**Kick-off: pneumatic hand rehabilitation glove, right hand, size L**

A consumer brand sells a home finger-training machine for people whose hand has gone slack after a stroke or injury. It needs a glove that opens and closes the fingers by air. We make it under contract, 20,000 a year in this hand and size. It is a middle-priced product and the glove is a wear item, so cost matters.

**The pump exists.** It gives +105 kPa and -55 kPa on five separately switched outlets, one per digit. Its socket takes five 4 mm nozzles in one row at 6.05 mm pitch, standing out 9 mm. The surround has one round end and one square end.

**Movement, from straight**
- Fingers: knuckle 70° at 40°/s, middle joint 90° at 50°/s, end joint 60° at 35°/s. The little finger's end joint need not be driven.
- Thumb: base 50° at 30°/s, end joint 70° at 40°/s.
- Closing works against 0.15 kg at the fingertip over the whole range. Opening lifts 0.06 kg until the finger is straight.

**On the hand**
- Fits hands 85 to 95 mm wide.
- Under 250 g including the air lead, which must give at least 0.7 m between hand and pump.
- Nothing hard against the skin, and no electrics on the hand. Pulling the plug must release the air.
- A 30 N tug on the lead must not reach the fingers.

**Use and care**
- Half an hour a day for a year, one cycle every six seconds or so.
- The wearer sweats. Everything that carries air must come off so that the fabric can be washed, and a leak in one digit must not scrap the glove.

Processes and suppliers are open.

## Design

**What the fingertip asks of each joint**

The payload is small but its lever is long. I take 37 mm from knuckle to middle joint, 33 mm to the end joint, and 12 mm on to where the last hard piece holds the fingertip. Straight, and with the payload 7 mm above the knuckle's pivot, the lever is about 83 mm, so opening against 0.06 kg needs 0.59 N x 83 mm = 0.049 N m. In the fist the lever shrinks to about 54 mm, so closing against 0.15 kg needs 1.47 N x 54 mm = 0.079 N m. Half closed it is about 0.114 N m. The fist, where any elastic drive is weakest, will probably size the glove: the knuckle there, or the middle joint with its 0.065 N m.

**Pushing from the back of the finger**

The fingers close into the palm, so the drive sits on the back. If something there lengthens while the finger and the fabric under it keep their length, the finger curls. Suction reverses it.

A small air cylinder over each joint is the first candidate. With the air way 16 mm above the middle joint, the gap between its end mounts is 23 mm when straight and 39 mm at 90°. That is a 16 mm stroke from a 23 mm closed length, which leaves 7 mm for piston, gland and two pivots. It won't fit, and it would bring thirteen sliding seals.

One unbroken bellows along the digit is simpler, but the folds over the bones bend nothing and only lift off the finger. I use short bellows over the joints and rigid mounts over the bones: three bellows on the index, middle and ring fingers, two on the thumb and little finger. That makes thirteen, in series on five lines. The wearer's joints are the hinges.

**Sizing the folds**

The knuckle and middle bellows are 18 mm over the crests and 10 mm over the roots. Mid-wall the mean diameter is 13.4 mm, or 141 mm², so 0.105 MPa gives 14.8 N, and over 16 mm that is 0.24 N m. The folds' spring and their arching take their share. I estimate 0.19 N m left at half bend and 0.093 N m at 70°, against 0.079. A 16 mm bellows has only 121 mm² and would fall short at the middle joint; the end joints ask less, and keep to it. The wider folds grow upward and sideways only, as they barely clear the hand panel's seam. They leave 2.5 mm between neighbouring chains, which lie 20.5 mm apart.

Two choices keep the spring down. The bellows are moulded curved, 35° for the knuckle and 40° for the others. A knuckle then flexes 35° either way instead of 70° one way. The folds are also deepest on top, 6.3 mm (4.3 mm on the end bellows) against 1.7 mm underneath, because the top travels furthest from the joint.

The material is polyether TPU of 85 Shore A with a 0.6 mm wall. Blow moulding is the usual way to make a bellows, but it leaves the inside unsized, and I need accurate neck bores for the air joints. So I injection mould them on a loose core. The price is handwork: the core comes out in pieces through an 8 mm neck, 260,000 times a year. Its ridges for the 18 mm folds are 6.3 mm high, which leaves 1.7 mm of the neck for the piece that carries them, so the neck must stretch as they pass. That is to be tried before the moulds are ordered.

**Keeping air in and the chain down**

I separate sealing from holding. Each neck is stretched 0.4 to 0.5 mm over a tapered rigid PVC stem and solvent-welded. The lap is 6.5 mm long, about 170 mm². Full pressure on the widest bore is 23 N, so the weld sees about 0.14 MPa. A key on the fitting enters a notch in the neck and sets the plane of the bend.

Each fitting has a tongue that slides sideways into a slot in an ABS anchor, which takes the thrust. An ABS mount then snaps over both. Its lips hook about 0.5 mm under the anchor's ledges, and a window in one side makes that side springy and gives a thumbnail a hold. The anchors are sewn to the outside of the fabric like buttons, so only thread and cloth face the skin.

At this volume moulds pay for all these pieces. The mounts need a side core for the window, and the fittings are moulded with sleeves around their stems, so no parting line crosses a welded stem.

**Fabric that folds with the joint**

The hand panel is 2 mm neoprene faced with loop plush, so hook patches grip it anywhere. It wraps the wrist and closes on itself, and a strap through the thumb web stops it creeping back toward the wrist. Each finger's backing is cut in one length per joint, lapped 14 mm under a mount, where the anchor's stitches pass through both layers. One knuckle length then serves all four fingers. Pockets of 1.5 mm cloth hold the fingertips. At the wrist a 15 x 49 mm flap of the hand panel's cloth is sewn under the cuff's edge and runs on beneath the clamp. All of it is cut with steel-rule dies.

**Five lines to the pump**

A distributor on the hand would need one hose, but also valves and wires, which the brief rules out. Five loose tubes would tangle. I buy a five-tube ribbon of soft PVC, 6 x 3.5 mm per tube, and peel its end into single tubes. About 0.8 m weighs 95 mm² x 0.8 m x 1.25 g/cm³ = 95 g, nearly half the glove.

An ABS clamp on the cuff takes the tug. Its rear walls and four staggered ribs each bite 0.6 mm into the ribbon, which I estimate holds 40 N. Inside, the tubes turn at a 12 mm radius, as this hose kinks below 10 mm. Each tube pushes over a 4.4 mm barb without cement, so a chain can be changed. At the pump end a rigid nozzle bar is welded into the ribbon, under a ribbed plug body.

The narrowest bore is 1.7 mm. Closing a long finger takes about 46 ml of free air (27 ml of bellows and line at 2 bar absolute, less 18 ml at 0.45) in 1.8 s, or about 11 m/s through that bore, so the passages don't limit speed. All five digits together ask up to 7.7 l/min of the pump.

**Putting it together and taking it apart**

The fabric is sewn first, with anchors and clamp base on it. Each chain is welded on the bench, cured and leak-tested, then slid into its anchors and capped. The tubes go on their barbs, and the clamp is closed by two 2.2 x 8 tapping screws from below, at the edge of the cuff, with the flap turned back. The nozzle bar and plug body are welded on last. For washing, the mounts unclip, the clamp opens and the whole air system lifts off.

**Against the brief**

- **Closing 0.15 kg:** to be tested, with a thin margin near full bend. With 16 mm bellows the middle joint would hold it only to about 86°, and manage about 0.135 kg at 90°. With 141 mm² instead of 121, its 0.059 N m at 90° becomes 0.059 x 141/121 = 0.069 against 0.065, if the losses grow in step. On the same terms the knuckle has 0.093 against 0.079 at 70°, and only with the other joints closed too. With them straight it would need 1.47 N x 83 mm = 0.122, but the pump has one outlet per digit, so a digit's joints close together. The wider folds' spring and arching have still to be worked out, and a slightly stiffer TPU could lose the middle joint's margin.
- **Opening 0.06 kg:** to be tested; the estimate is 0.057 x 141/121 = 0.066 N m against 0.049 at the knuckle, again if the losses grow in step with the area. It won't open a spastic hand.
- **Ranges:** not shown yet. By estimate every bellows has at least 0.044 N m left at both ends of its travel, but the wider folds' losses must be worked out first.
- **Speeds:** to be tested with the pump.
- **Fit:** to be tested. The glove lies about 175 mm from cuff to middle fingertip before it stretches, which may be short for some hands of this width. The hand panel or the fingertip lengths must then grow.
- **Mass:** met by estimate, 205 to 235 g against 250 g; the pieces are still to be weighed.
- **Lead:** met, about 0.78 m between clamp and plug against 0.7 m.
- **Skin:** to be tested. The clamp's hard rear overhangs the cuff by up to about 10 mm, 3 mm off the wrist, and could touch when the wrist bends back. The soft flap lies between them, and turns back to free the screws. It ends where the back of the hand falls away to the little finger; there the clamp stays bare, about 3 mm off the wrist beside the flap and over 10 mm at its corner. If it touches, the flap must reach further round or the clamp move forward.
- **Electrics, release of air:** met; the glove has no electrics, and no valve holds the air once the plug is out.
- **30 N tug:** to be tested; the estimate is 40 N for the grip on the ribbon, and the clamp's seams and the strap must hold too.
- **A year's use:** about 110,000 cycles, to be tested. This is the largest unknown. Against a finger that won't move, a bellows also arches up several millimetres, and I have added no guide. It needs one unless cycling against a blocked finger does no harm, and the stretch of the 18 mm folds has still to be worked out.
- **Washing and repair:** met for coming apart; a leaking chain is changed whole. How many washes the clamp's tapping screws stand in ABS is to be tested. Polyether TPU resists sweat; the screws must be stainless, which isn't specified yet.
- **Pump socket:** pitch and reach met, at 6.05 and 9 mm. The nozzles are 4 mm at the plug's face and 3.94 mm near the tip. Their thicker roots end inside the plug; with one even taper from the bar they would be about 4.2 mm at the face. Their fit is to be tested, like that of the round and square ends.
- **Cost:** not costed. Stripping the bellows cores by hand is the item to watch.

design.py (build123d, millimetres) builds the pieces and their assembly, and ends with product, the parts list, where each made piece names the folder of its shop programs. Its other words: bodies: what moves as one, the first standing still; joins: how the copies of a body hold; joints: a tree, each at 0 in the pose drawn; after: joints that move first; flexible: thin and springy; order: each copy with the way it comes from, and how far; show: about six seconds of the product at work; stands: false if it is held, hung or bolted down; tube: a soft hose that may be pinched shut; flexes: a piece that bends as the hinge; slings: cloth or cord fast to two bodies; yearly: how many are made in a year; spec: the ratings, loads, sizes and flows of such a product; drives: what moves each axis; tools: tool points with their payload. Part 1 of 2:

FILE: design.py
import functools
import math

from build123d import *


# ---------------------------------------------------------------- sizes
# Air tubes: 6 x 3.5 hose, which kinks under a radius of 10
tube_d, tube_pitch, tube_web = 6, 6.05, 2.4
tube_bore = 3.5
spigot_d, spigot_barb, spigot_tip, spigot_bore, spigot_len = 4, 4.4, 3.4, 1.7, 7
swollen_d = 6.3  # the tube over a plain spigot
swell_d, swell_len = 6.6, 4.5  # and over a barbed one
lanes = [k * tube_pitch for k in (2, 1, 0, -1, -2)]  # thumb to little finger

# Bellows: folds, and length along the air way; the bend that they are moulded to; the radius in their roots
bellows_sizes = {"Knuckle bellows": (8, 33), "Middle bellows": (9, 33), "End bellows": (7, 25)}
rest_bends = {"Knuckle bellows": 35, "Middle bellows": 40, "End bellows": 40}
root_rounds = {"Knuckle bellows": 0.8, "Middle bellows": 0.6, "End bellows": 0.4}
pivot_drops = {"Knuckle bellows": 16, "Middle bellows": 16, "End bellows": 14}  # from the air way down to the wearer's joint
bellows_grade = "polyether TPU, 85 Shore A, modulus 20 MPa, black"
bellows_wall = 0.6
crest_sizes = {"Knuckle bellows": (18, 1.5), "Middle bellows": (18, 1.5), "End bellows": (16, 0.5)}  # diameter, and rise off the air way
root_d, root_sink, crest_round = 10, 0.8, 0.8  # the folds are deepest on top, where the stroke is longest
neck_bore, shoulder_d, shoulder_len, throat_round = 8, 10.8, 1, 1.2  # the thick shoulders hold the end folds square
neck_d = neck_bore + 2 * bellows_wall

# Fittings: each neck is stretched 0.4 to 0.5 over a tapered stem and solvent-welded to it; a key sets the plane of the bend
stem_d, nose_d, nose_len, air_way = 8.5, 7.6, 0.8, 5.8
key_w, key_len = 1.6, 0.8
flange_d, collar_len, gate_sink = 9.6, 0.8, 0.4
tongue_t, tongue_w, tongue_drop = 1.4, 7, 7

# Mounts: caps that ring the necks and snap over the anchors
mount_len, tip_len = 14, 7.7
mount_w = 12.2
mount_h, mount_flare = 9, 4  # from the fabric to the air way; the sides lean out by this angle
window_post, window_sill, window_head = 1.4, 2, 0.4
window_rib_w, window_rib_l, window_rib_pitch = 1.2, 3, 7.6
mount_wall, wall, draft, lead_in, play = 1.2, 1.1, 1, 0.3, 0.1
lip, lip_land, ledge_h, stop_len = 0.6, 0.35, 1.4, 1.5
anchor_h, anchor_floor, well_w = 4.1, 1.2, 7.2
needle_d, needle_pitch, tack_w = 1.4, 5, 1.2
well_l = (mount_len - tongue_t) / 2 - play - 2 * wall
well_x = mount_len / 2 - wall - well_l / 2
tail_len, tail_t, toe_t = 4, 1.1, 1.5

# Fabric is neoprene. The black is faced with loop plush, which the nylon hook patches grip; the orange with smooth knit. The label is polyester.
cloth, pocket_cloth, hook_t, label_t = 2, 1.5, 1.5, 0.5
edge_roll, slope_roll, knuckle_roll, joint_roll = 2, 6, 6, 18  # inside radii of the folds
cuff_x, seam_x, seam_ahead = 2, 67, 11.5  # the last counts from the inlet mount of thumb and little finger
strip_w, thumb_w = 20, 27
root_w, thumb_root_w, lap_inset = 16, 12, 2  # laps
thumb_lap = 8  # the thumb's orange begins so far behind its middle mount
tip_over, tip_round = 8, 9  # the pocket runs on past the tip mount
pocket_roll = 5.5
pocket_depth = 16  # at the mouth, which lies under the middle of a mount
slit_w, slit_len, slit_at = 2, 5.5, 9  # in the finger pockets
binding_w, binding_t = 5, 0.5
thread_w, thread_h = 0.45, 0.25
overedge_bite, overedge_pitch, zigzag_pitch, zigzag_swing = 1.8, 2.6, 3, 3
patch_l, patch_w, palm_stitch_w = 20, 14, 10
patch_at, back_strap_w, palm_strap_w = 17, 27, 22
strap_shoulders, strap_waist = (42, 36), [(7, -5), (13, 4)]  # it gathers between these and the thumb web; index side, thumb side
sleeve_from, sleeve_l = 31, 24

# The hand panel: corners of its pattern on the back (x, y, and at the cuff a radius), and on the palm as it lies there (x, y, radius)
back_cuff = [(cuff_x, -45, 20), (cuff_x, 15, 20), (-3, 32, 20), (-3, 58, 10)]
back_front = [(seam_x - 4, 40), (seam_x, 26), (seam_x, -31.5), (53, -31.5)]
inner_palm = [(4, -22, 6), (40, -22, 6), (45, -4, 20), (54, 21, 20)]
wrist_flap = [(60, -42, 8), (45, -16, 25), (43, 17, 20), (2, 17, 20)]
flap_patch_spot, flap_patch_l, flap_patch_w = (22.5, -4), 24, 24
label_spot, label_l, label_w = (11, -4), 12, 8
clamp_flap_spot, clamp_flap_l, clamp_flap_w = (-3, -6.5), 15, 49  # lapped under the cuff's edge, behind the label
cuff_stitch_spot, cuff_stitch_l, cuff_stitch_w = (21, 27), 22, 7

# Clamp
clamp_l, clamp_back, clamp_front, clamp_bow = 65, 14, 15, 7
rear_round, front_round = 12, 11
clamp_h, base_h, clamp_wall, clamp_draft = 12, 3, 1.5, 3.5
clamp_step, clamp_rim, base_rim = 0.4, 1.6, 1.2
clamp_pad, pad_x, pad_l, pad_w = 0.8, 7, 7, 34
screw_d, screw_len, head_d, head_h = 2.2, 8, 4.2, 1.83  # ISO 7049 ST2.2
head_seat = 2
screw_spots = [(-8.2, 21.5), (-8.2, -21.5)]
boss_d, pilot_d, pilot_depth, boss_step = 4.6, 1.8, 7.3, 0.6
seat_play, seat_wall, screw_hole = 0.2, 0.95, 2.6
post_spot, post_d = (10.5, -2.8), 2.4
stitch_spots = [(pad_x + x, y) for x in (-1.7, 1.7) for y in (-13, -7, 7, 13)]
# Cover and base each bite into the ribbon with their rear wall and two staggered ribs; together they hold about 40 N
grip_bite, grip_t, grip_w, base_grips, cover_grips = 0.6, 1.1, 40, (-10, -6.4), (-8.2, -4.6)
peel_x, tube_bend = -12, 12  # the ribbon is peeled into single tubes from here on
tube_exits = {"thumb": (0.5, 31.5, 88), "index": (11, 19.5, 40), "middle": (14, 4.5, 13), "ring": (13.5, -10.5, -12), "little": (9.5, -25, -37)}  # x, y, heading

# Plug: its nozzles go into the five-way socket of the pump unit; one narrow side is round and one square, which keys it
plug_len, plug_rear_w, plug_front_w, plug_t = 32, 35, 32.8, 8.8
rib_count, rib_t, rib_h, flange_w, flange_t = 8, 1.8, 1.3, 38.5, 12
nozzle_d, nozzle_tip, nozzle_out = 4, 3, 9
plug_pocket, bar_t, bar_h, pin_meet, nozzle_play = 26, 2, 5.4, 4, 0.4

# ---------------------------------------------------------------- the pose at rest
# On the glove, x runs toward the fingers, y toward the thumb and z out of the back of the hand.
BACK = Pos(-6.8, 38, 37) * Rot(0, 0, 138) * Rot(0, -24, 0) * Rot(15, 0, 0)
SLOPE = BACK * Pos(0, 28) * Rot(-27, 0, 0)  # the back falls away toward the thumb
STEP = BACK * Pos(0, -35) * Rot(75, 0, 0)  # and down to the little finger
FLANK = BACK * Pos(60, -58) * Rot(0, 0, -10) * Rot(90, 0, 0)
PALM = BACK * Pos(0, 0, -23) * Rot(0, 10, 0) * Rot(173, 0, 0)  # outside of the wrist flap
INNER_PALM = PALM * Pos(0, 0, -cloth - hook_t)
CLAMP = BACK * Pos(8, -15.5, clamp_pad) * Rot(0, 0, 5)
PLUG = Pos(-13.8, -68.7, flange_w / 2) * Rot(0, 0, 98) * Rot(90, 0, 0)

# Each digit: the middle of its inlet mount's foot (x, y, z); its yaw, pitch and roll; its bellows, which all bend in one plane.
long_finger = ["Knuckle bellows", "Middle bellows", "End bellows"]
short_finger = ["Knuckle bellows", "End bellows"]
digits = {
    "thumb": ((39, 42, -18), (-4, 18.5, -85), short_finger),
    "index": ((48.5, 16, 0), (0, 0, 0), long_finger),
    "middle": ((55.5, -4.5, 0), (0, 0, 0), long_finger),
    "ring": ((54.5, -25, 0), (0, 0, 0), long_finger),
    "little": ((61, -45.5, -11.5), (0, 6, 0), short_finger),
}

# The ribbon twists on edge (x, y, z), then coils clockwise: radii at every 30 degrees
lead_points = [(33, 35.5, 26), (59.5, 22, 17.5), (85, -1.5, 15.2)]
coil_centre, coil_start, coil_step = (41, -66), 30, 30
coil_radii = [71.5, 68.5, 68.5, 68.5, 67, 66, 67, 70.8, 76.5, 77, 72.3, 68, 64.2, 62, 62, 62.2, 60.5, 58, 55.2]
twist_len, coil_lean = 122, 4


def turned(yaw, pitch, roll):
    return Rot(0, 0, yaw) * Rot(0, pitch, 0) * Rot(roll, 0, 0)


def tan(degrees):
    return math.tan(math.radians(degrees))


def bend_radius(kind):
    return bellows_sizes[kind][1] / math.radians(rest_bends[kind])


def along(kind, s):
    """The frame s along the centre line of a bellows; straight before and after its folds."""
    radius, on = bend_radius(kind), min(max(s, 0), bellows_sizes[kind][1])
    return Pos(0, 0, -radius) * Rot(0, math.degrees(on / radius), 0) * Pos(s - on, 0, radius)


def apex(kind):
    """The middle of a bellows, which is its origin."""
    return along(kind, bellows_sizes[kind][1] / 2)


FOLDS = Pos(mount_len / 2, 0, mount_h)  # from the foot of a mount to the first fold after it


def stride(kind):
    """From the foot of the mount before a bellows to the foot of the mount after it."""
    return FOLDS * along(kind, bellows_sizes[kind][1]) * Pos(mount_len / 2, 0, -mount_h)


def foot(digit, k):
    """The foot of a digit's mount k: on the fabric, under the tongue of its fitting."""
    spot, angles, kinds = digits[digit]
    return foot(digit, k - 1) * stride(kinds[k - 1]) if k else BACK * Pos(*spot) * turned(*angles)


def station(digit, k):
    """The same place on the air way."""
    return foot(digit, k) * Pos(0, 0, mount_h)


# ---------------------------------------------------------------- flat fabric and how it drapes
def pattern(corners):
    """A face from corners (x, y) or (x, y, radius)."""
    with BuildSketch() as sketch:
        Polygon(*[c[:2] for c in corners], align=None)
        for corner in corners:
            if len(corner) > 2:
                fillet(sketch.vertices().sort_by_distance(corner[:2])[0], corner[2])
    return sketch.face()


def oblong(x, y, length, width, radius=0.5):
    return [(x + i * length / 2, y + j * width / 2, radius) for i, j in ((-1, -1), (1, -1), (1, 1), (-1, 1))]


def mirrored(side):
    """The outline that has these corners on its left side."""
    return [*[(x, -y, *radius) for x, y, *radius in side], *side[::-1]]


class Panel:
    """Flat fabric, its outside at z = 0 of the frame base. Each run lists the faces (frame, inside radius) that it rolls on to, one after the other; a negative radius rolls outward."""

    def __init__(self, base, thick, *runs):
        self.base, self.thick, self.runs = base, thick, []
        for run in runs:
            flat, rolls = Location(), []
            for face, radius in run:
                plane, sign = Plane((base * flat).inverse() * face), math.copysign(1, radius)
                lean, angle = math.hypot(plane.z_dir.X, plane.z_dir.Y), math.acos(plane.z_dir.Z)
                reach = sign * (plane.z_dir.dot(plane.origin) / lean - self.centre(radius) * math.tan(angle / 2))
                start = Rot(0, 0, math.degrees(math.atan2(sign * plane.z_dir.Y, sign * plane.z_dir.X))) * Pos(reach, 0, 0)
                rolls.append((flat, start, angle * (abs(radius) + thick / 2), radius))
                flat = flat * start * self.curl(*rolls[-1][2:]) * Pos(-rolls[-1][2], 0, 0) * start.inverse()
            self.runs.append((rolls, flat))

    def centre(self, radius):
        """How far under the outside the axis of a roll lies."""
        return radius + self.thick if radius > 0 else radius

    def angle(self, s, radius):
        return math.degrees(s / (self.centre(radius) - self.thick / 2))

    def curl(self, s, radius):
        return Pos(0, 0, -self.centre(radius)) * Rot(0, self.angle(s, radius), 0) * Pos(0, 0, self.centre(radius))

    def at(self, x, y):
        """Where the pattern's point (x, y) comes to lie."""
        for rolls, _ in self.runs:
            for flat, start, allowance, radius in reversed(rolls):
                s, across, _ = (start.inverse() * Pos(x, y)).position
                if s > 0 and (rolls[0][1].inverse() * Pos(x, y)).position.X > 0:
                    on = min(s, allowance)
                    return flat * start * self.curl(on, radius) * Pos(-on, 0, 0) * start.inverse() * Pos(x, y)
        return Pos(x, y)

    def flat(self, frame, run=None, rolls=None):
        """A frame that lies on the face after so many rolls of a run (all, if not given), in the pattern."""
        if run is None:
            return self.base.inverse() * frame
        faces = [roll[0] for roll in self.runs[run][0]] + [self.runs[run][1]]
        return (self.base * faces[-1 if rolls is None else rolls]).inverse() * frame

    def drape(self, face, over=0):
        """The solid that a face of the pattern becomes, thicker by over on both sides."""
        low, high, parts = -self.thick - over, over, []
        slab = lambda faces, flat: [flat * Pos(0, 0, low) * Solid.extrude(f, (0, 0, high - low)) for f in faces]
        band = lambda start, a, b: start * Pos((a + b) / 2, 0) * Face.make_rect(b - a, 1000)
        common = lambda a, b: (a & b).faces() if a and (a & b) else []
        rest = face
        for rolls, last in self.runs:
            arm = Sketch(common(face, band(rolls[0][1], 0, 500)))
            rest = Sketch(common(rest, band(rolls[0][1], -500, 0)))
            for k, (flat, start, allowance, radius) in enumerate(rolls):
                parts += slab(common(arm, band(start, -500, 0)) if k else [], flat)
                for zone in common(arm, band(start, 0, allowance)):
                    zone, sections = start.inverse() * zone, []
                    box = zone.bounding_box()
                    for i in range(9):
                        s = box.min.X + box.size.X * i / 8
                        inside = min(max(s, box.min.X + 1e-6), box.max.X - 1e-6)
                        cut = (zone & Edge.make_line((inside, -500), (inside, 500))).bounding_box()
                        corners = [(0, cut.min.Y, low), (0, cut.max.Y, low), (0, cut.max.Y, high), (0, cut.min.Y, high)]
                        sections.append(flat * start * self.curl(s, radius) * Wire.make_polygon(corners))
                    parts.append(Solid.make_loft(sections))
                arm = Sketch(common(arm, band(start, allowance, 500)))
            parts += slab(arm.faces(), last)
        parts += slab(rest.faces(), Location())
        return parts[0].fuse(*parts[1:], tol=1e-4) if parts[1:] else parts[0]


def heading(panel, path, share):
    """The frame on a panel at that share of a path in its pattern, x along the path."""
    spot, way = path @ share, path % share
    return panel.at(spot.X, spot.Y) * Rot(0, 0, math.degrees(math.atan2(way.Y, way.X)))


def stitched(panel, path, pitch, swing, left=0.0, lift=0.0):
    """A zigzag of thread along a path of the pattern, or so far to its left."""
    count, sections = round(2 * path.length / pitch), []
    for k in range(count + 1):
        spot, way = path @ (k / count), path % (k / count)
        side, half = left + swing / 2 * (-1) ** k, thread_w / 2 * math.hypot(1, 2 * swing / pitch)
        frame = panel.at(spot.X - way.Y * side, spot.Y + way.X * side) * Rot(0, 0, math.degrees(math.atan2(way.Y, way.X))) * Pos(0, 0, lift)
        sections.append(frame * Wire.make_polygon([(0, -half, 0), (0, half, 0), (0, half, thread_h), (0, -half, thread_h)]))
    return Solid.make_loft(sections, ruled=True)


def overedged(panel, edge, drop, bite=overedge_bite):
    """Thread that loops over an edge and so far down its side; the fabric lies to the left of the edge."""
    top = (bite - 2 * thread_w, bite, 0, thread_h)
    corner = (-thread_h, 0, 0, thread_h)
    side = (-thread_h, 0, -drop, 2 * thread_w - drop)
    count, sections = 4 * round(edge.length / overedge_pitch), []
    for k in range(count + 1):
        y0, y1, z0, z1 = (side, corner, top, corner)[k % 4]
        sections.append(heading(panel, edge, k / count) * Wire.make_polygon([(0, y0, z0), (0, y1, z0), (0, y1, z1), (0, y0, z1)]))
    return Solid.make_loft(sections, ruled=True)


def xy(frame):
    return frame.position.X, frame.position.Y


class Cut:
    """A die-cut piece of fabric: how it drapes, its outline and its holes."""

    def __init__(self, panel, outline, holes=()):
        self.panel, self.outline, self.holes = panel, outline, holes

    def part(self):
        with BuildPart() as piece:
            add(self.panel.drape(pattern(self.outline)))
            for hole in self.holes:
                add(self.panel.drape(pattern(hole), over=0.5), mode=Mode.SUBTRACT)
        return piece.part


# ---------------------------------------------------------------- the glove
UNDER_THUMB = foot("thumb", 0) * Pos(0, 8.5) * Rot(0, 0, -1) * Rot(-48, 0, 0)
hand = Panel(
    BACK, cloth,
    [(SLOPE, slope_roll), (foot("thumb", 0), edge_roll), (UNDER_THUMB, edge_roll), (INNER_PALM, edge_roll)],
    [(STEP, edge_roll), (foot("little", 0), -edge_roll), (FLANK, edge_roll), (PALM, edge_roll)],
)


def by_thumb(x, y):
    """A point of the hand panel's pattern, measured from the thumb's inlet mount."""
    return xy(hand.flat(foot("thumb", 0), 0, 2) * Pos(x, y))


def by_little(x, y):
    return xy(hand.flat(foot("little", 0), 1, 2) * Pos(x, y))


def on_palm(corners, face, run):
    return [(*xy(hand.flat(face * Pos(x, -y), run)), r) for x, y, r in corners]


# The bound edge runs from the little finger's seam round the flap, the cuff and the palm to the thumb's seam.
bound_edge = [by_little(seam_ahead - 3, -root_w), *on_palm(wrist_flap, PALM, 1), *back_cuff, *on_palm(inner_palm, INNER_PALM, 0), by_thumb(seam_ahead, thumb_root_w)]
hand_cut = Cut(hand, [*bound_edge, by_thumb(seam_ahead, -thumb_root_w / 2), *back_front, by_little(-8, 5.5), by_little(seam_ahead, 5.5), by_little(seam_ahead, -root_w / 2)])


def make_hand_panel():
    return hand_cut.part()


def bound_path():
    with BuildLine() as edge:
        Polyline(*[c[:2] for c in bound_edge])
        for corner in bound_edge:
            if len(corner) > 2:
                fillet(edge.vertices().sort_by_distance(corner[:2])[0], corner[2])
    return edge.wire()


def make_binding():
    """Knit tape folded over the edge of the hand panel."""
    path, top, low = bound_path(), 0.02, -cloth - 0.02
    fold = [(binding_w, top), (binding_w, top + binding_t), (-binding_t, top + binding_t), (-binding_t, low - binding_t), (binding_w, low - binding_t), (binding_w, low), (-0.05, low), (-0.05, top)]
    steps, sections = round(path.length), []
    for k in range(steps + 1):
        spot, way = path @ (k / steps), path % (k / steps)
        lying = lambda inward: hand.at(spot.X + way.Y * inward, spot.Y - way.X * inward) if 0 < k < steps else hand.at(spot.X, spot.Y) * Pos(way.Y * inward, -way.X * inward)
        sections.append([(lying(inward) * Pos(0, 0, z)).position for inward, z in fold])
    kept = [0]
    for k in range(1, steps):  # straight runs need no stations
        a, b = sections[kept[-1]], sections[k + 1]
        if any((a[i] + (b[i] - a[i]) * ((j - kept[-1]) / (k + 1 - kept[-1])) - sections[j][i]).length > 0.08 for i in (1, 2, 4) for j in range(kept[-1] + 1, k + 1)):
            kept.append(k)
    with BuildPart() as binding:
        add(Solid.make_loft([Wire.make_polygon(sections[k]) for k in [*kept, steps]], ruled=True))
    return binding.part


def make_binding_seam():
    with BuildPart() as seam:
        add(stitched(hand, bound_path(), zigzag_pitch + 1, 1.2, left=1.5 - binding_w, lift=binding_t + 0.02))
    return seam.part


def under(kind, sunk_before, sunk_after, roll):
    """Fabric that runs under a bellows, and the foot of the next mount in its pattern. A sunk end lies under another layer."""
    after = stride(kind) * Pos(0, 0, -sunk_after)
    panel = Panel(Pos(0, 0, -sunk_before), cloth, [(after, roll)])
    return panel, panel.flat(after, 0).position.X


def lap(mount, width):
    """One side of the tab that goes under the next length."""
    return [(mount - mount_len / 2, width / 2), (mount - mount_len / 2, width / 2 - lap_inset), (mount + mount_len / 2, width / 2 - lap_inset, 3)]


@functools.cache
def knuckle_cut():
    """From under the hand panel to the first middle mount; the same on all four fingers."""
    panel, mount = under("Knuckle bellows", cloth, cloth, knuckle_roll)
    return Cut(panel, mirrored([(0, root_w / 2), (seam_ahead, strip_w / 2), *lap(mount, strip_w)]))


@functools.cache
def gusset_cut():
    """The same for the thumb."""
    panel, mount = under("Knuckle bellows", cloth, cloth, knuckle_roll)
    return Cut(panel, mirrored([(0, thumb_root_w / 2), (seam_ahead, thumb_root_w / 2), (mount - mount_len / 2 - thumb_lap, thumb_w / 2), *lap(mount, thumb_w)]))


@functools.cache
def middle_cut():
    """Under the middle bellows and both its mounts."""
    panel, mount = under("Middle bellows", 0, cloth, joint_roll)
    return Cut(panel, mirrored([(-mount_len / 2, strip_w / 2), *lap(mount, strip_w)]))


@functools.cache
def tip_cut(width):
    """Under the end bellows and both its mounts: the back of the pocket."""
    panel, mount = under("End bellows", 0, 0, joint_roll)
    behind = thumb_lap if width == thumb_w else 0
    return Cut(panel, mirrored([(-mount_len / 2 - behind, width / 2), (mount - mount_len / 2 + tip_len + tip_over, width / 2, tip_round)]))


@functools.cache
def pocket_cut(width):
    """A flat belly with rolled sides, whose rim follows the edge of the backing."""
    backing = tip_cut(width)
    rim = lambda s, down=0: (backing.panel.at(s, 0) * Pos(0, 0, -cloth - down)).position
    reach = backing.outline[1][0] - pocket_cloth / 2
    mouth, tip = Vector(0, 0, -cloth - pocket_depth), rim(reach, pocket_cloth)
    fall = math.degrees(math.atan2(mouth.Z - tip.Z, tip.X - mouth.X))
    base = Pos(mouth) * Rot(0, fall, 0) * Rot(180, 0, 0)
    panel = Panel(base, pocket_cloth, *[[(base * Pos(0, side * (width - play) / 2) * Rot(-90 * side, 0, 0), pocket_roll)] for side in (1, -1)])
    outer, middle = pocket_roll + pocket_cloth, pocket_roll + pocket_cloth / 2
    belly, seen = (width - play) / 2 - outer, lambda s: (base.inverse() * Pos(rim(s))).position
    first = pocket_depth * tan(fall)
    stations = [seen(first + (reach - first) * k / 16) for k in range(16)]
    side = [(spot.X, belly + middle * math.pi / 2 - spot.Z - outer) for spot in stations if -spot.Z > outer + 0.3]
    a, b = seen(reach - tip_over), seen(reach)
    for k in range(8, -1, -1):
        turn = math.pi / 2 * k / 8
        side.append((b.X + (a.X - b.X) * (outer - pocket_roll * math.cos(turn) + b.Z) / (b.Z - a.Z), belly + middle * turn))
    return Cut(panel, mirrored(side), [oblong(slit_at, 0, slit_w, slit_len)] if width == strip_w else [])


def make_knuckle_backing():
    return knuckle_cut().part()


def make_thumb_gusset():
    return gusset_cut().part()


def make_middle_backing():
    return middle_cut().part()


def make_tip_backing(width):
    return tip_cut(width).part()


def make_pocket(width):
    return pocket_cut(width).part()


# The strap runs from the back through the thumb web to the palm. On each side, x runs from its round end toward the web.
BACK_STRAP = SLOPE * Pos(21, 2, cloth + hook_t) * Rot(0, 0, 10)
WEB = BACK * Pos(73, 33, -4) * Rot(0, 0, 25) * Rot(0, 128, 0)
PALM_STRAP = PALM * Pos(3, 27, cloth + hook_t) * Rot(0, 0, -32)
strap = Panel(BACK_STRAP, cloth, [(WEB, 3), (PALM_STRAP, edge_roll)])
palm_end = [(sleeve_from + sleeve_l, 1), (0, 1, palm_strap_w / 2 - 0.5), (0, -1, palm_strap_w / 2 - 0.5), (sleeve_from + sleeve_l, -1)]
strap_cut = Cut(strap, [
    (0, -back_strap_w / 2, back_strap_w / 2 - 0.5), (strap_shoulders[0], -back_strap_w / 2), xy(strap.flat(WEB * Pos(*strap_waist[0]), 0, 1)),
    *[(*xy(strap.flat(PALM_STRAP * Pos(x, side * palm_strap_w / 2), 0)), *radius) for x, side, *radius in palm_end],
    xy(strap.flat(WEB * Pos(*strap_waist[1]), 0, 1)), (strap_shoulders[1], back_strap_w / 2), (0, back_strap_w / 2, back_strap_w / 2 - 0.5),
])
sleeve_cut = Cut(Panel(PALM_STRAP * Pos(sleeve_from + sleeve_l / 2, 0, cloth), cloth), oblong(0, 0, sleeve_l, palm_strap_w + 2, 1))
strap_patch_cut = Cut(Panel(Pos(patch_at, 0, -cloth), hook_t), oblong(0, 0, patch_l + 2, patch_w + 2, 2))
flap_patch_cut = Cut(Panel(INNER_PALM * Pos(flap_patch_spot[0], -flap_patch_spot[1], hook_t), hook_t), oblong(0, 0, flap_patch_l, flap_patch_w, 3))
label_cut = Cut(Panel(BACK * Pos(*label_spot, -cloth - binding_t - 0.02), label_t), oblong(0, 0, label_l, label_w))
clamp_flap_cut = Cut(Panel(BACK * Pos(*clamp_flap_spot, -cloth - binding_t - 0.02), cloth), oblong(0, 0, clamp_flap_l, clamp_flap_w, 3))


def make_strap():
    return strap_cut.part()


def make_strap_sleeve():
    return sleeve_cut.part()


def make_strap_patch():
    return strap_patch_cut.part()


def make_flap_patch():
    return flap_patch_cut.part()


def make_label():
    return label_cut.part()


def make_clamp_flap():
    """Keeps the clamp's overhanging rear off the wrist, and turns back to free the screws."""
    return clamp_flap_cut.part()


def make_box_stitch(length, width):
    with BuildPart() as stitch:
        with BuildSketch():
            RectangleRounded(length + thread_w, width + thread_w, 1)
            RectangleRounded(length - thread_w, width - thread_w, 1 - thread_w, mode=Mode.SUBTRACT)
        extrude(amount=thread_h)
    return stitch.part


def make_zigzag(length):
    """A straight zigzag seam, along y."""
    with BuildPart() as seam:
        add(stitched(Panel(Location(), cloth), Edge.make_line((0, -length / 2), (0, length / 2)), zigzag_pitch, zigzag_swing))
    return seam.part


def make_lap_seam():
    """A zigzag on the inside of a lap, and two bar tacks through both layers and the anchor's holes"""
    low, high = -2 * cloth, anchor_floor
    with BuildPart() as seam:
        with BuildSketch(*[Plane.YZ.offset(x) for x in (-well_x, well_x)]):
            with Locations((0, (low + high) / 2)):
                Rectangle(needle_pitch + thread_w, high - low + 2 * thread_h)
                Rectangle(needle_pitch - thread_w, high - low, mode=Mode.SUBTRACT)
        extrude(amount=tack_w / 2, both=True)
        add(INSIDE * Rot(0, 0, 90) * make_zigzag(mount_len - 2))
    return seam.part


def make_thumb_seam():
    """Over the rear edge of the thumb's backing, into the gusset."""
    cut = tip_cut(thumb_w)
    with BuildPart() as seam:
        add(overedged(cut.panel, Edge.make_line(*[(cut.outline[0][0], side * (thumb_w / 2 - 1)) for side in (1, -1)]), cloth, zigzag_swing))
    return seam.part


def make_edge_seam(side):
    """Over the left (1) or right (-1) edge of the middle backing."""
    cut = middle_cut()
    ends = [(x, side * strip_w / 2) for x, _ in cut.outline[:2]]
    with BuildPart() as seam:
        add(overedged(cut.panel, Edge.make_line(*ends[::-side]), cloth))
    return seam.part


def make_pocket_seam(width):
    """Loops over the edge of the backing and bites into the side of the pocket."""
    cut = tip_cut(width)
    start, end, half = cut.outline[0][0], cut.outline[1][0], width / 2
    with BuildLine() as edge:
        FilletPolyline((start, -half), (end, -half), (end, half), (start, half), radius=tip_round)
    with BuildPart() as seam:
        add(overedged(cut.panel, edge.wire(), cloth + pocket_cloth))
    return seam.part


# ---------------------------------------------------------------- bellows and their fittings
neck_len = (mount_len - tongue_t) / 2
nose_x = mount_len / 2 + shoulder_len
collar_x = -mount_len / 2 - collar_len
bore_d = lambda depth, d=air_way: d - 2 * depth * tan(draft / 2)
in_bellows = lambda kind, s: apex(kind).inverse() * along(kind, s)


def fold_line(kind, inside, up, beyond):
    """The top (1) or the underside (-1) of a bellows, with necks so long: single corners, and five points on each round. Straight flanks join them."""
    (folds, length), (crest_d, crest_rise) = bellows_sizes[kind], crest_sizes[kind]
    root_round, skin = root_rounds[kind], bellows_wall * inside
    at = lambda s, radius: (in_bellows(kind, s) * Pos(0, 0, up * radius)).position
    first = (neck_bore / 2 + throat_round, -throat_round) if inside else (shoulder_d / 2 + root_round, -root_round)
    crest = (crest_d / 2 + up * crest_rise - crest_round, crest_round - skin)
    root = (root_d / 2 - up * root_sink + root_round, -root_round - skin)
    step = (length - 2 * shoulder_len) / (2 * folds)
    rounds = [(at(shoulder_len + k * step, out), radius) for k, (out, radius) in enumerate([first, *[crest, root] * (folds - 1), crest, first])]
    flanks = [math.acos((r - q) / (b - a).length) + math.atan2(up * (b - a).Z, (b - a).X) for (a, r), (b, q) in zip(rounds, rounds[1:])]
    normals = [math.radians(90 + up * rest_bends[kind] / 2), *flanks, math.radians(90 - up * rest_bends[kind] / 2)]
    outward = lambda angle: Vector(math.cos(angle), 0, up * math.sin(angle))
    arcs = [[centre + outward(a + (b - a) * k / 4) * radius for k in range(5)] for (centre, radius), a, b in zip(rounds, normals, normals[1:])]
    neck = [(-beyond, neck_bore / 2)] if inside else [(-beyond, neck_d / 2), (0, neck_d / 2), (lead_in, shoulder_d / 2)]
    return [*[[at(s, radius)] for s, radius in neck], *arcs, *[[at(length - s, radius)] for s, radius in neck[::-1]]]


def bellows_body(kind, inside, beyond):
    """What the outside or the inside of a bellows encloses."""
    ring = lambda top, low: Wire.make_circle((top - low).length / 2, Plane((top + low) / 2, low - top, Vector(0, 1, 0).cross(top - low)))
    rings = [list(map(ring, *runs)) for runs in zip(fold_line(kind, inside, 1, beyond), fold_line(kind, inside, -1, beyond))]
    flanks = [Shell.make_loft([a[-1], b[0]], ruled=True) for a, b in zip(rings, rings[1:])]
    rounds = [Shell.make_loft(run) for run in rings if len(run) > 1]
    return Solid(Shell([*[face for shell in flanks + rounds for face in shell.faces()], Face(rings[0][0]), Face(rings[-1][0])]))


def neck_ends(kind):
    """The middles of the two end faces, x pointing out."""
    return [Rot(0, 0, turn) * in_bellows(kind, bellows_sizes[kind][1] + neck_len) for turn in (0, 180)]


def key_notch():
    """In the underside of a neck's end."""
    return Pos(0, 0, -neck_d / 2) * Box(2 * (key_len + play), key_w + play, neck_d / 2, mode=Mode.PRIVATE)


def make_bellows(kind):
    with BuildPart() as bellows:
        add(bellows_body(kind, False, neck_len))
        add(bellows_body(kind, True, neck_len + 1), mode=Mode.SUBTRACT)
        for end in neck_ends(kind):
            add(end * key_notch(), mode=Mode.SUBTRACT)
    return bellows.part


def half_fitting():
    """A tapered stem along x, the flange that the neck stops on, and the key for its notch."""
    flange_x, land_x = tongue_t / 2, nose_x - nose_len
    with BuildPart() as half:
        with BuildSketch():
            Polygon(
                (0, 0), (0, flange_d / 2), (flange_x, flange_d / 2), (flange_x, stem_d / 2),
                (land_x, bore_d(land_x - flange_x, stem_d) / 2), (nose_x, nose_d / 2), (nose_x, 0), align=None)
        revolve(axis=Axis.X)
        with BuildSketch(Plane.YZ.offset(flange_x)):
            Circle(flange_d / 2)
            Rectangle(key_w, flange_d, align=(Align.CENTER, Align.MAX), mode=Mode.INTERSECT)
        extrude(amount=key_len)
    return half.part


def tongue():
    """Stands in the anchor's slot: it takes the bellows' thrust, and its flat foot keeps the chain from rolling."""
    with BuildPart() as tab:
        with BuildSketch(Plane.XY.offset(-tongue_drop)):
            Rectangle(tongue_t, tongue_w)
        extrude(amount=tongue_drop)
        chamfer(tab.edges().filter_by(Axis.Z), lead_in)
    return tab.part


def gate_flat():
    """Sinks the gate's stub clear of the mount."""
    return Pos(0, 0, flange_d / 2) * Box(2 * nose_x, flange_d, 2 * gate_sink, mode=Mode.PRIVATE)


def stem_bore(floor):
    """Half the section of the air way, from the stem's nose back to floor."""
    return [(floor, 0), (floor, bore_d(nose_x - floor) / 2), (nose_x, air_way / 2), (nose_x, 0)]


def make_joiner():
    """Joins two bellows inside a mount"""
    with BuildPart() as joiner:
        add(half_fitting())
        add(tongue())
        with BuildSketch():
            Polygon(*stem_bore(-nose_x), align=None)
        revolve(axis=Axis.X, mode=Mode.SUBTRACT)
        add(gate_flat(), mode=Mode.SUBTRACT)
        split(bisect_by=Plane.YZ)
        mirror(about=Plane.YZ)
    return joiner.part


def make_tip_plug():
    """Closes the last bellows; its plate stands on the anchor and shuts the end of the tip mount."""
    plate_r = seat_r - play / 2
    with BuildPart() as plug:
        add(half_fitting())
        with BuildSketch(Plane.YZ):
            Circle(plate_r)
            Rectangle(2 * plate_r, mount_h - anchor_h, align=(Align.CENTER, Align.MAX))
        extrude(amount=tongue_t / 2, both=True)
        add(tongue())
        with BuildSketch():
            Polygon(*stem_bore(tongue_t / 2), align=None)
        revolve(axis=Axis.X, mode=Mode.SUBTRACT)
        add(gate_flat(), mode=Mode.SUBTRACT)
    return plug.part


def make_inlet_nipple():
    """The tube goes over a barbed spigot that stands free behind the mount, so a peeled tube's web stubs touch nothing."""
    end, floor = collar_x - spigot_len, collar_x + wall
    with BuildPart() as nipple:
        add(half_fitting())
        add(tongue())
        with BuildSketch():
            Polygon(
                (0, 0), (0, flange_d / 2), (collar_x, bore_d(-collar_x, flange_d) / 2), (collar_x, spigot_d / 2), (end + 3, spigot_d / 2),
                (end + 3, spigot_barb / 2), (end + 3 - lead_in, spigot_barb / 2), (end, spigot_tip / 2), (end, 0), align=None)
        revolve(axis=Axis.X)
        with BuildSketch():
            Polygon((end, 0), (end, spigot_bore / 2 + 0.1), (floor, spigot_bore / 2), *stem_bore(floor)[1:], align=None)
        revolve(axis=Axis.X, mode=Mode.SUBTRACT)
        add(gate_flat(), mode=Mode.SUBTRACT)
    return nipple.part


# ---------------------------------------------------------------- mounts and anchors
seat_r = mount_w / 2 - mount_wall
anchor_w = 2 * (seat_r + (mount_h - ledge_h) * tan(mount_flare) - play)


def arch(radius, height):
    """A round top about the air way, on flat sides."""
    half = radius + height * tan(mount_flare)
    with BuildSketch(Plane.YZ) as section:
        with BuildLine():
            Polyline((radius, mount_h), (half, mount_h - height), (-half, mount_h - height), (-radius, mount_h))
            ThreePointArc((-radius, mount_h), (0, mount_h + radius), (radius, mount_h))
        make_face()
    return section.sketch


def mount_inside(length):
    """Widens from the middle toward both ends."""
    return Pos((length - mount_len) / 2, 0) * extrude(arch(seat_r, mount_h + 1), length / 2, both=True, taper=-draft / 2, mode=Mode.PRIVATE)


def mount_window(length):
    """Makes one side springy, and takes a thumbnail to lever the mount off."""
    height = mount_h - window_sill - window_head
    with BuildPart() as window:
        with BuildSketch(Plane.XZ.offset(seat_r - 0.5)):
            with Locations(((length - mount_len) / 2, window_sill + height / 2)):
                RectangleRounded(length - 2 * window_post, height, 0.5)
        extrude(amount=2 * mount_w, taper=-draft)
        if length == mount_len:  # two ribs reach down beside the necks
            with BuildSketch(Plane.XZ.offset(seat_r - 0.5)):
                with Locations((0, mount_h - window_head)), GridLocations(window_rib_pitch, 0, 2, 1):
                    Rectangle(window_rib_w, 2 * window_rib_l)
            extrude(amount=2 * mount_w, taper=draft, mode=Mode.SUBTRACT)
    return window.part


def make_mount(length):
    """Its lips pass the necks and snap under the anchor's ledges. It holds the chain down, and has no part in the seal."""
    hook, side = ledge_h - play / 2, anchor_w / 2 + play
    with BuildPart() as mount:
        extrude(Pos(-mount_len / 2, 0) * arch(mount_w / 2, mount_h), length, taper=draft / 2)
        add(mount_inside(length), mode=Mode.SUBTRACT)
        with BuildSketch(Plane.YZ.offset((length - mount_len) / 2)):
            Polygon((side + 0.3, 0.15), (side + 0.3, hook), (side - lip, hook), (side - lip, hook - lip_land), (side, 0.15), align=None)
            mirror(about=Plane.YZ)
        extrude(amount=length / 2 - stop_len - play, both=True)
        add(mount_window(length), mode=Mode.SUBTRACT)
    return mount.part


def make_anchor(length):
    """Sewn on the outside of the fabric like a button, so nothing hard meets the skin"""
    rear, slot = -mount_len / 2, tongue_t + 2 * play
    front = max(rear + length, slot / 2 + toe_t)
    wells = [(x, 0) for x in (-well_x, well_x) if x < front]
    tail = [(rear - tail_len / 2, 0)] if length < mount_len else []
    with BuildPart() as anchor:
        with BuildSketch():
            with Locations(((rear + front) / 2, 0)):
                Rectangle(front - rear, mount_w)
        extrude(amount=anchor_h, taper=draft / 2)
        with BuildSketch(Plane.YZ):  # its leaning sides spread the mount
            Polygon(*mirrored([(0, anchor_w / 2), (ledge_h, anchor_w / 2), (anchor_h, anchor_w / 2 - (anchor_h - ledge_h) * tan(mount_flare + draft))]), align=None, rotation=90)
        extrude(amount=mount_len, both=True, mode=Mode.INTERSECT)
        with BuildSketch():  # rebates for the mount's lips, between two stops
            with Locations((rear + length / 2, 0)), GridLocations(0, anchor_w, 1, 2):
                Rectangle(length - 2 * stop_len, 2 * lip)
        extrude(amount=ledge_h, mode=Mode.SUBTRACT)
        if tail:  # steadies the short tip anchor against the bellows' thrust
            with BuildSketch():
                with Locations((rear + lead_in, 0)):
                    Rectangle(tail_len + lead_in, anchor_w - 2 * lip, align=(Align.MAX, Align.CENTER))
            extrude(amount=tail_t)
        with BuildSketch(Plane.XY.offset(mount_h - tongue_drop - play / 2)):  # the tongue slides in from one side
            with Locations((0, -tongue_w / 2 - 2 * play)):
                Rectangle(slot, anchor_w, align=(Align.CENTER, Align.MIN))
        extrude(amount=anchor_h, mode=Mode.SUBTRACT)
        with BuildSketch(Plane.XY.offset(anchor_floor)):
            with Locations(*wells):
                RectangleRounded(well_l, well_w, 0.5)
        extrude(amount=anchor_h, taper=-draft / 2, mode=Mode.SUBTRACT)
        with BuildSketch():
            with Locations(*wells, *tail), GridLocations(0, needle_pitch, 1, 2):
                Circle(needle_d / 2)
        extrude(amount=anchor_floor, mode=Mode.SUBTRACT)
    return anchor.part


# ---------------------------------------------------------------- clamp
tube_z = base_h + tube_d / 2
ribbon_w = 4 * tube_pitch + tube_d
roof_z = clamp_h - clamp_step - clamp_wall


def clamp_plan(inset=0.0):
    """Straight at the back, bowed at the front."""
    half, back, front = clamp_l / 2 + 0.3 - inset, -clamp_back + inset, clamp_front - inset
    with BuildSketch() as plan:
        with BuildLine():
            side = Polyline((front - clamp_bow, half), (back, half), (back, -half), (front - clamp_bow, -half))
            ThreePointArc(side @ 1, (front, 0), side @ 0)
        make_face()
        fillet(plan.vertices().group_by(Axis.X)[0], rear_round - inset)
        fillet(plan.vertices().group_by(Axis.X)[-1], front_round - inset)
    return plan.sketch


def tube_notches():
    """The openings in the cover's wall: one that grips the ribbon, and one for each tube."""
    with BuildPart() as notches:
        for x, y, turn, width, room in [(-clamp_back + 0.5, 0, 0, ribbon_w, -grip_bite), *[(*spot, tube_d, 0.2) for spot in tube_exits.values()]]:
            with BuildSketch(Plane(Pos(x, y) * Rot(0, 0, turn) * Plane.YZ.location)) as notch:
                with Locations((0, base_h)):
                    Trapezoid(width + 0.7, tube_d + room, 90 - clamp_draft, align=(Align.CENTER, Align.MIN))
                fillet(notch.vertices().group_by(Axis.Y)[-1], tube_d / 2)
            extrude(amount=3.5, both=True)
    return notches.part


def clamp_block(z0, z1, inset=0.0):
    """The clamp's outline from z0 to z1, with its draft."""
    lean = abs(z1 - z0) * tan(clamp_draft)
    return Solid.make_loft([Pos(0, 0, z0) * clamp_plan(inset).wire(), Pos(0, 0, z1) * clamp_plan(inset + lean).wire()], ruled=True)


def cover_shape():
    with BuildPart() as shape:
        add(clamp_block(base_h, clamp_h - clamp_step))
        fillet(shape.edges().group_by(Axis.Z)[-1], 1)
        add(clamp_block(clamp_h - clamp_step, clamp_h, clamp_rim))
    return shape.part


def make_clamp_cover():
    with BuildPart() as cover:
        add(cover_shape())
        add(clamp_block(base_h, roof_z, clamp_wall), mode=Mode.SUBTRACT)
        add(tube_notches(), mode=Mode.SUBTRACT)
        with BuildSketch(Plane.XY.offset(roof_z)):
            with Locations(*screw_spots):
                Circle(boss_d / 2)
            with Locations(post_spot):
                Circle(post_d / 2)
        extrude(amount=base_h + 0.2 - roof_z, taper=draft / 2)
        with BuildSketch(Plane.XY.offset(roof_z)):
            with Locations(*[(x, 0) for x in cover_grips]):
                Rectangle(grip_t, grip_w)
        extrude(amount=base_h + tube_d - grip_bite - roof_z, taper=draft)
        with BuildSketch(Plane.XY.offset(base_h + 0.2)):
            with Locations(*screw_spots):
                Circle(pilot_d / 2)
        extrude(amount=pilot_depth, mode=Mode.SUBTRACT)
        chamfer([edge for edge in cover.edges(Select.LAST).group_by(Axis.Z)[0]], lead_in)
    return cover.part


def make_clamp_base():
    seat_z = base_h + 0.2
    with BuildPart() as base:
        add(clamp_block(base_h, clamp_step))
        fillet(base.edges().group_by(Axis.Z)[0], 0.8)
        add(clamp_block(clamp_step, 0, base_rim))
        add(clamp_block(base_h, clamp_wall, clamp_wall), mode=Mode.SUBTRACT)
        with BuildSketch():  # the pad that is stitched to the cuff
            with Locations((pad_x, 0)):
                RectangleRounded(pad_l, pad_w, 3)
        extrude(amount=-clamp_pad, taper=10)
        with BuildSketch(Plane.XY.offset(clamp_wall)):  # these ribs also carry the ribbon's squeeze to the screws
            with Locations(*[(x, 0) for x in base_grips]):
                Rectangle(grip_t, grip_w)
        extrude(amount=base_h + grip_bite - clamp_wall, taper=draft)
        with BuildSketch(Plane.XY.offset(base_h)):  # grips the ribbon
            with Locations((clamp_wall / 2 - clamp_back, 0)):
                Rectangle(clamp_wall - 0.3, ribbon_w - 2)
        extrude(amount=grip_bite, taper=10)
        with BuildSketch(Plane.XY.offset(clamp_wall)):  # seats for the cover's bosses and post
            with Locations(*screw_spots):
                Circle(boss_d / 2 + seat_play + seat_wall)
            with Locations(post_spot):
                Circle(post_d / 2 + seat_play + seat_wall)
        extrude(amount=seat_z + boss_step - clamp_wall, taper=draft)
        with BuildSketch(Plane.XY.offset(seat_z)):
            with Locations(*screw_spots):
                Circle(boss_d / 2 + seat_play)
            with Locations(post_spot):
                Circle(post_d / 2 + seat_play)
        extrude(amount=boss_step, taper=-10, mode=Mode.SUBTRACT)
        with BuildSketch():
            with Locations(*screw_spots):
                Circle(head_d / 2 + 0.2)
        extrude(amount=head_seat, taper=draft, mode=Mode.SUBTRACT)
        with BuildSketch():
            with Locations(*screw_spots):
                Circle(screw_hole / 2)
            with Locations(*stitch_spots):
                Circle(0.75)
        extrude(amount=2 * base_h, both=True, mode=Mode.SUBTRACT)
    return base.part


def make_screw():
    """ISO 7049 ST2.2 x 8"""
    with BuildPart() as screw:
        with BuildSketch(Plane.XZ):
            Polygon((0, -screw_len), (0.2, -screw_len), (screw_d / 2, 1.76 - screw_len), (screw_d / 2, 0), (head_d / 2, 0), (head_d / 2, 1.06), (1.4, head_h), (0, head_h), align=None)
        revolve(axis=Axis.Z)
        with BuildSketch(Plane.XY.offset(head_h)):
            Rectangle(2, 0.5)
            Rectangle(0.5, 2)
        extrude(amount=-1, mode=Mode.SUBTRACT)
    return screw.part


# ---------------------------------------------------------------- ribbon and plug
def ribbon_face():
    """Five tubes joined by webs, across y."""
    with BuildSketch(Plane.YZ) as section:
        with Locations(*[(y, 0) for y in lanes]):
            Circle(tube_d / 2)
        Rectangle(4 * tube_pitch, tube_web)
        with Locations(*[(y, 0) for y in lanes]):
            Circle(tube_bore / 2, mode=Mode.SUBTRACT)
    return section.sketch.face()


def ribbon_frames():
    """Stations from the clamp to the plug, x along the ribbon."""
    start, end = Plane(CLAMP * Pos(-clamp_back, 0, tube_z) * Rot(0, 0, 180)), Plane(PLUG)
    points = [start.origin, *map(Vector, lead_points)]
    for k, radius in enumerate(coil_radii):
        rise = max(k + 3 - len(coil_radii), 0) ** 2 / 9 * (flange_w - ribbon_w) / 2
        points.append(Vector(*coil_centre, ribbon_w / 2 + rise) + Vector(radius, 0).rotate(Axis.Z, coil_start - k * coil_step))
    line = Edge.make_spline([*points, end.origin], [start.x_dir, end.x_dir], scale=False)
    level = lambda way: Plane((0, 0, 0), way, way.cross(Vector(0, 0, 1).cross(way)))
    tilt = math.degrees(math.asin(start.y_dir.dot(level(start.x_dir).z_dir)))
    frames, steps = [], 72
    for k in range(steps + 1):
        done, on_edge = min(k / steps * line.length / twist_len, 1), 90 - coil_lean * min((steps - k) / 12, 1)
        frames.append(Pos(line @ (k / steps)) * level(line % (k / steps)).location * Rot(tilt + (on_edge - tilt) * done ** 2 * (3 - 2 * done), 0, 0))
    return frames


def tube_path(digit):
    """A peeled tube, from inside the clamp to the collar of its inlet nipple."""
    (x, y, turn), lane, collar = tube_exits[digit], lanes[list(digits).index(digit)], station(digit, 0) * Pos(collar_x, 0)
    a, b = Plane(CLAMP * Pos(x, y, tube_z) * Rot(0, 0, turn) * Pos(1, 0)), Plane(collar * Pos(-spigot_len, 0))
    corner, pull = x - (y - lane) / tan(turn), (b.origin - a.origin).length * 0.36
    with BuildLine() as path:
        FilletPolyline((CLAMP * Pos(peel_x, lane, tube_z)).position, (CLAMP * Pos(corner, lane, tube_z)).position, a.origin, radius=tube_bend)
        Bezier(a.origin, a.origin + a.x_dir * pull, b.origin - b.x_dir * pull, b.origin)
        Line(b.origin, collar.position)
    return path.wire()


def tube_swell():
    """Where a tube's end is stretched over its spigot."""
    inner = (tube_d + tube_bore) / 4
    with BuildPart() as swell:
        with BuildSketch():
            Polygon((0, inner), (0, swell_d / 2), (-swell_len, swell_d / 2), (lead_in - spigot_len, tube_d / 2 - play), (lead_in - spigot_len, inner), align=None)
        revolve(axis=Axis.X)
    return swell.part


def make_ribbon():
    """Bought by the metre; peeled into five tubes at the glove's end."""
    face, frames = ribbon_face(), ribbon_frames()
    bore = lambda plane: Wire.make_circle(tube_bore / 2, Plane(plane.origin, Vector(0, 0, 1).cross(plane.x_dir), plane.x_dir))
    lengths = [Solid.extrude(frames[0] * face, Plane(frames[0]).x_dir * -(clamp_back + peel_x)), Solid.extrude(frames[-1] * face, Plane(PLUG).x_dir * plug_pocket)]
    for k in range(0, len(frames) - 1, 12):
        run = frames[k:k + 13]
        outside = Solid.make_loft([frame * face.outer_wire() for frame in run])
        lengths.append(outside.cut(*[Solid.make_loft([bore(Plane(frame * Pos(0, y))) for frame in run]) for y in lanes]))
    with BuildPart() as ribbon:
        add(lengths[0].fuse(*lengths[1:], glue=True, tol=1e-3))
        for digit in digits:
            path = tube_path(digit)
            with BuildSketch(Plane(path @ 0, z_dir=path % 0)):
                Circle(tube_d / 2 - 0.02)
                Circle(tube_bore / 2 + 0.02, mode=Mode.SUBTRACT)
            sweep(path=path)
            add(station(digit, 0) * Pos(collar_x, 0) * tube_swell())
    return ribbon.part

def plug_pocket_shape():
    """The room for the ribbon, the nozzle bar and the nozzles."""
    with BuildPart() as room:
        with BuildSketch(Plane.YZ):
            SlotOverall(4 * tube_pitch + swollen_d + 0.4, swollen_d + 0.4)
        extrude(amount=plug_pocket + bar_t, taper=draft / 2)
        with BuildSketch(Plane.YZ.offset(plug_pocket + bar_t)):
            with Locations(*[(y, 0) for y in lanes]):
                Circle(nozzle_d / 2 + nozzle_play)
        extrude(amount=plug_len - plug_pocket - bar_t, taper=draft / 2)
    return room.part


def make_plug_body():
    width = lambda x: plug_rear_w + (plug_front_w - plug_rear_w) * x / plug_len
    with BuildPart() as plug:
        with BuildSketch():
            Polygon(*[(x, side * width(x) / 2) for x, side in ((0.5, -1), (plug_len - 0.5, -1), (plug_len - 0.5, 1), (0.5, 1))], align=None)
        extrude(amount=plug_t / 2, taper=draft)
        fillet(plug.edges().group_by(Axis.Z)[-1].sort_by(Axis.Y)[-1], plug_t / 2 - 0.6)
        fillet(plug.edges().group_by(Axis.Z)[-1].sort_by(Axis.Y)[0], 1)
        for k in range(rib_count):
            x, height = rib_t / 2 + k * (plug_len - rib_t) / (rib_count - 1), plug_t / 2 + rib_h if k else flange_t / 2
            with BuildPart() as rib:
                with BuildSketch():
                    with Locations((x, 0)):
                        Rectangle(rib_t, width(x) + 2 * rib_h if k else flange_w)
                extrude(amount=height, taper=draft)
                fillet(rib.edges().group_by(Axis.Z)[-1].sort_by(Axis.Y)[-1], height - 1)
                fillet(rib.edges().group_by(Axis.Z)[-1].sort_by(Axis.Y)[0], 0.5)
        mirror(about=Plane.XY)
        add(plug_pocket_shape(), mode=Mode.SUBTRACT)
    return plug.part


def make_nozzle_bar():
    """Rigid PVC: five nozzles for the pump's socket, and behind them five spigots on which the PVC ribbon is solvent-welded."""
    tip = plug_len - plug_pocket + nozzle_out
    with BuildPart() as bar:
        with BuildSketch(Plane.YZ):
            SlotOverall(4 * tube_pitch + bar_h, bar_h)
        extrude(amount=bar_t, taper=draft)
        for y in lanes:
            axis = Axis((0, y, 0), (1, 0, 0))
            with BuildSketch():
                with Locations((0, y)):
                    Polygon((-spigot_len, 0), (-spigot_len, spigot_tip / 2), (1 - spigot_len, spigot_d / 2 - 0.06), (0, spigot_d / 2), (bar_t, nozzle_d / 2 + 0.15), (plug_len - plug_pocket, nozzle_d / 2), (tip - 1.5, nozzle_d / 2 - 0.03), (tip, nozzle_tip / 2), (tip, 0), align=None)
            revolve(axis=axis)
            with BuildSketch():
                with Locations((0, y)):
                    Polygon((-spigot_len, 0), (-spigot_len, spigot_bore / 2 + 0.1), (pin_meet, spigot_bore / 2), (tip, spigot_bore / 2 + 0.1), (tip, 0), align=None)
            revolve(axis=axis, mode=Mode.SUBTRACT)
    return bar.part


# ---------------------------------------------------------------- assembly
fingers = [digit for digit in digits if digit != "thumb"]
long_fingers = [digit for digit in digits if digits[digit][2] == long_finger]
last = lambda digit: len(digits[digit][2])
links = [(digit, k) for digit in digits for k in range(last(digit))]  # link k follows bellows k, which follows mount k
middle_mounts = [(digit, k) for digit, k in links if k]
kind_of = lambda digit, k: digits[digit][2][k]
rest_of = lambda digit, k: rest_bends[kind_of(digit, k)]
bellows_at = lambda digit, k: foot(digit, k) * FOLDS * apex(kind_of(digit, k))
bellows_of = lambda kind: [bellows_at(*link) for link in links if kind_of(*link) == kind]
last_foot = lambda digit: foot(digit, last(digit) - 1)
tip_foot = lambda digit: foot(digit, last(digit))
pocket_at = lambda digit: last_foot(digit) * pocket_cut(strip_w if digit in fingers else thumb_w).panel.base
SUNK, INSIDE = Pos(0, 0, -cloth), Pos(0, 0, -2 * cloth - thread_h)  # of a lap: its lower layer, and the thread under that
seam_back = zigzag_swing / 2 + 1  # a zigzag runs so far inside the edge of a lap
KNUCKLE_SEAM = BACK * Pos(seam_x - seam_back, (back_front[1][1] + back_front[2][1]) / 2)
knuckle_seam_l, root_seam_l, little_seam_l, sleeve_seam_l = back_front[1][1] - back_front[2][1] - 2, root_w + 1, root_w - 4, sleeve_l - 4
root_seam_at = lambda digit: BACK * Pos(seam_x - seam_back, digits[digit][0][1]) * INSIDE
CUFF_STITCH = INNER_PALM * Pos(cuff_stitch_spot[0], -cuff_stitch_spot[1])

if __name__ == "__main__":
    bellows = {kind: make_bellows(kind) for kind in bellows_sizes}
    inlet_nipple, joiner, tip_plug, screw = make_inlet_nipple(), make_joiner(), make_tip_plug(), make_screw()
    mount, tip_mount, anchor, tip_anchor = make_mount(mount_len), make_mount(tip_len), make_anchor(mount_len), make_anchor(tip_len)
    knuckle_backing, middle_backing, tip_backing, pocket = make_knuckle_backing(), make_middle_backing(), make_tip_backing(strip_w), make_pocket(strip_w)
    strap_patch, pocket_seam = make_strap_patch(), make_pocket_seam(strip_w)
    left_seam, right_seam, root_seam, lap_seam = make_edge_seam(1), make_edge_seam(-1), make_zigzag(root_seam_l), make_lap_seam()
    assembly = Compound(children=[
        BACK * make_hand_panel(),  # Hand panel-1
        BACK * make_binding(),  # Binding-1
        BACK * make_binding_seam(),  # Binding seam-1
        CUFF_STITCH * make_box_stitch(cuff_stitch_l, cuff_stitch_w),  # Cuff stitch-1
        label_cut.panel.base * make_label(),  # Label-1
        clamp_flap_cut.panel.base * make_clamp_flap(),  # Clamp flap-1
        flap_patch_cut.panel.base * make_flap_patch(),  # Flap hook patch-1
        BACK_STRAP * make_strap(),  # Strap-1
        sleeve_cut.panel.base * make_strap_sleeve(),  # Strap sleeve-1
        *[end * strap_patch_cut.panel.base * strap_patch for end in (BACK_STRAP, PALM_STRAP)],  # Strap hook patch
        BACK_STRAP * Pos(patch_at, 0) * make_box_stitch(patch_l, patch_w),  # Box stitch-1
        PALM_STRAP * Pos(patch_at, 0) * make_box_stitch(patch_l, palm_stitch_w),  # Palm box stitch-1
        sleeve_cut.panel.base * Rot(0, 0, 90) * make_zigzag(sleeve_seam_l),  # Sleeve seam-1
        KNUCKLE_SEAM * make_zigzag(knuckle_seam_l),  # Knuckle seam-1
        *[root_seam_at(digit) * root_seam for digit in long_fingers],  # Root seam
        *[foot(*link) * lap_seam for link in middle_mounts],  # Lap seam
        foot("thumb", 1) * make_thumb_seam(),  # Thumb seam-1
        foot("little", 0) * Pos(seam_ahead - seam_back, -1) * make_zigzag(little_seam_l),  # Little finger seam-1
        foot("thumb", 0) * SUNK * make_thumb_gusset(),  # Thumb gusset-1
        *[foot(digit, 0) * SUNK * knuckle_backing for digit in fingers],  # Knuckle backing
        *[foot(digit, 1) * middle_backing for digit in long_fingers],  # Joint backing
        *[foot(digit, 1) * left_seam for digit in long_fingers],  # Left edge seam
        *[foot(digit, 1) * right_seam for digit in long_fingers],  # Right edge seam
        *[last_foot(digit) * tip_backing for digit in fingers],  # Fingertip backing
        last_foot("thumb") * make_tip_backing(thumb_w),  # Thumb tip backing-1
        *[pocket_at(digit) * pocket for digit in fingers],  # Finger pocket
        pocket_at("thumb") * make_pocket(thumb_w),  # Thumb pocket-1
        *[last_foot(digit) * pocket_seam for digit in fingers],  # Pocket seam
        last_foot("thumb") * make_pocket_seam(thumb_w),  # Thumb pocket seam-1
        *[foot(*link) * anchor for link in links],  # Anchor
        *[tip_foot(digit) * tip_anchor for digit in digits],  # Tip anchor
        *[foot(*link) * mount for link in links],  # Mount
        *[tip_foot(digit) * tip_mount for digit in digits],  # Tip mount
        *[station(digit, 0) * inlet_nipple for digit in digits],  # Inlet nipple
        *[station(*link) * joiner for link in middle_mounts],  # Joiner
        *[station(digit, last(digit)) * Rot(0, 0, 180) * tip_plug for digit in digits],  # Tip plug
        *[place * bellows["Knuckle bellows"] for place in bellows_of("Knuckle bellows")],  # Knuckle bellows
        *[place * bellows["Middle bellows"] for place in bellows_of("Middle bellows")],  # Middle bellows
        *[place * bellows["End bellows"] for place in bellows_of("End bellows")],  # End bellows
        CLAMP * make_clamp_base(),  # Clamp base-1
        CLAMP * make_clamp_cover(),  # Clamp cover-1
        *[CLAMP * Pos(*spot, head_seat) * Rot(180, 0, 0) * screw for spot in screw_spots],  # Clamp screw
        Location() * make_ribbon(),  # Tube ribbon-1
        PLUG * make_plug_body(),  # Plug body-1
        PLUG * Pos(plug_pocket, 0, 0) * make_nozzle_bar(),  # Nozzle bar-1
    ])


# ---------------------------------------------------------------- product
def number(piece, among, one):
    return f"{piece}-{list(among).index(one) + 1}"


def backing_name(digit, k):
    """The fabric under bellows k."""
    if digit == "thumb":
        return "Thumb tip backing-1" if k else "Thumb gusset-1"
    if 0 < k < last(digit) - 1:
        return number("Joint backing", long_fingers, digit)
    return number("Fingertip backing" if k else "Knuckle backing", fingers, digit)


def fitting_name(digit, k):
    if (digit, k) in middle_mounts:
        return number("Joiner", middle_mounts, (digit, k))
    return number("Tip plug" if k else "Inlet nipple", digits, digit)


mounts = [(digit, k) for digit in digits for k in range(last(digit) + 1)]
mount_name = lambda digit, k: number("Mount", links, (digit, k)) if k < last(digit) else number("Tip mount", digits, digit)
anchor_name = lambda digit, k: number("Anchor", links, (digit, k)) if k < last(digit) else number("Tip anchor", digits, digit)
bellows_name = lambda digit, k: number(kind_of(digit, k), [link for link in links if kind_of(*link) == kind_of(digit, k)], (digit, k))
fabric_before = lambda digit, k: backing_name(digit, k - 1) if k else "Hand panel-1"
fabric_under = lambda digit, k: backing_name(digit, min(k, last(digit) - 1)) if k else "Hand panel-1"
pocket_name = lambda digit: number("Finger pocket", fingers, digit) if digit in fingers else "Thumb pocket-1"
pocket_seam_name = lambda digit: number("Pocket seam", fingers, digit) if digit in fingers else "Thumb pocket seam-1"
lap_seam_name = lambda digit, k: number("Lap seam", middle_mounts, (digit, k))
root_seam_name = lambda digit: number("Root seam", long_fingers, digit) if digit in fingers else "Thumb seam-1"
edge_seam_names = lambda digit: [number(f"{side} edge seam", long_fingers, digit) for side in ("Left", "Right")]
link_name = lambda digit, k: "hand" if k < 0 else f"{digit} {('proximal', 'middle')[k] if k < last(digit) - 1 else 'distal'} link"
joint_name = lambda digit, k: f"{digit} {(('base', 'end joint') if digit == 'thumb' else ('knuckle', 'middle joint', 'end joint'))[k]}"
way = lambda frame, *vector: list((frame * Pos(*vector)).position - frame.position)


def pivot(digit, k):
    """The wearer's joint, as far from the mount before it as from the mount after it."""
    kind = kind_of(digit, k)
    return foot(digit, k) * FOLDS * Pos((bend_radius(kind) - pivot_drops[kind]) * tan(rest_bends[kind] / 2), 0, -pivot_drops[kind])


def lap_seams(digit, k):
    """The thread at the laps of the fabric under bellows k."""
    seams = [lap_seam_name(digit, k + 1)] if (digit, k + 1) in middle_mounts else []
    return seams + [root_seam_name(digit)] if k == 0 and digit != "little" else seams


def soft_pieces(digit, k):
    """The fabric and thread that fold over a joint."""
    if k == last(digit) - 1:
        return [backing_name(digit, k), pocket_name(digit), pocket_seam_name(digit)]
    return [backing_name(digit, k), *(edge_seam_names(digit) if k else [])]


supply_bar = 1.05

finger_axes = [(70, 40), (90, 50), (60, 35)]
thumb_axes = [(50, 30), (70, 40)]
# N m at the rest curve and full supply, closing and opening, with the folds' spring and their arching taken off
net_torques = {"Knuckle bellows": (0.19, 0.09), "Middle bellows": (0.19, 0.09), "End bellows": (0.15, 0.07)}
axis_of = lambda digit, k: (finger_axes if digit in fingers else thumb_axes)[k]


def bent(angle, *which):
    """Joint values with each joint of these digits bent so far from straight."""
    return {joint_name(digit, k): angle - rest_of(digit, k) for digit, k in links if digit in which}
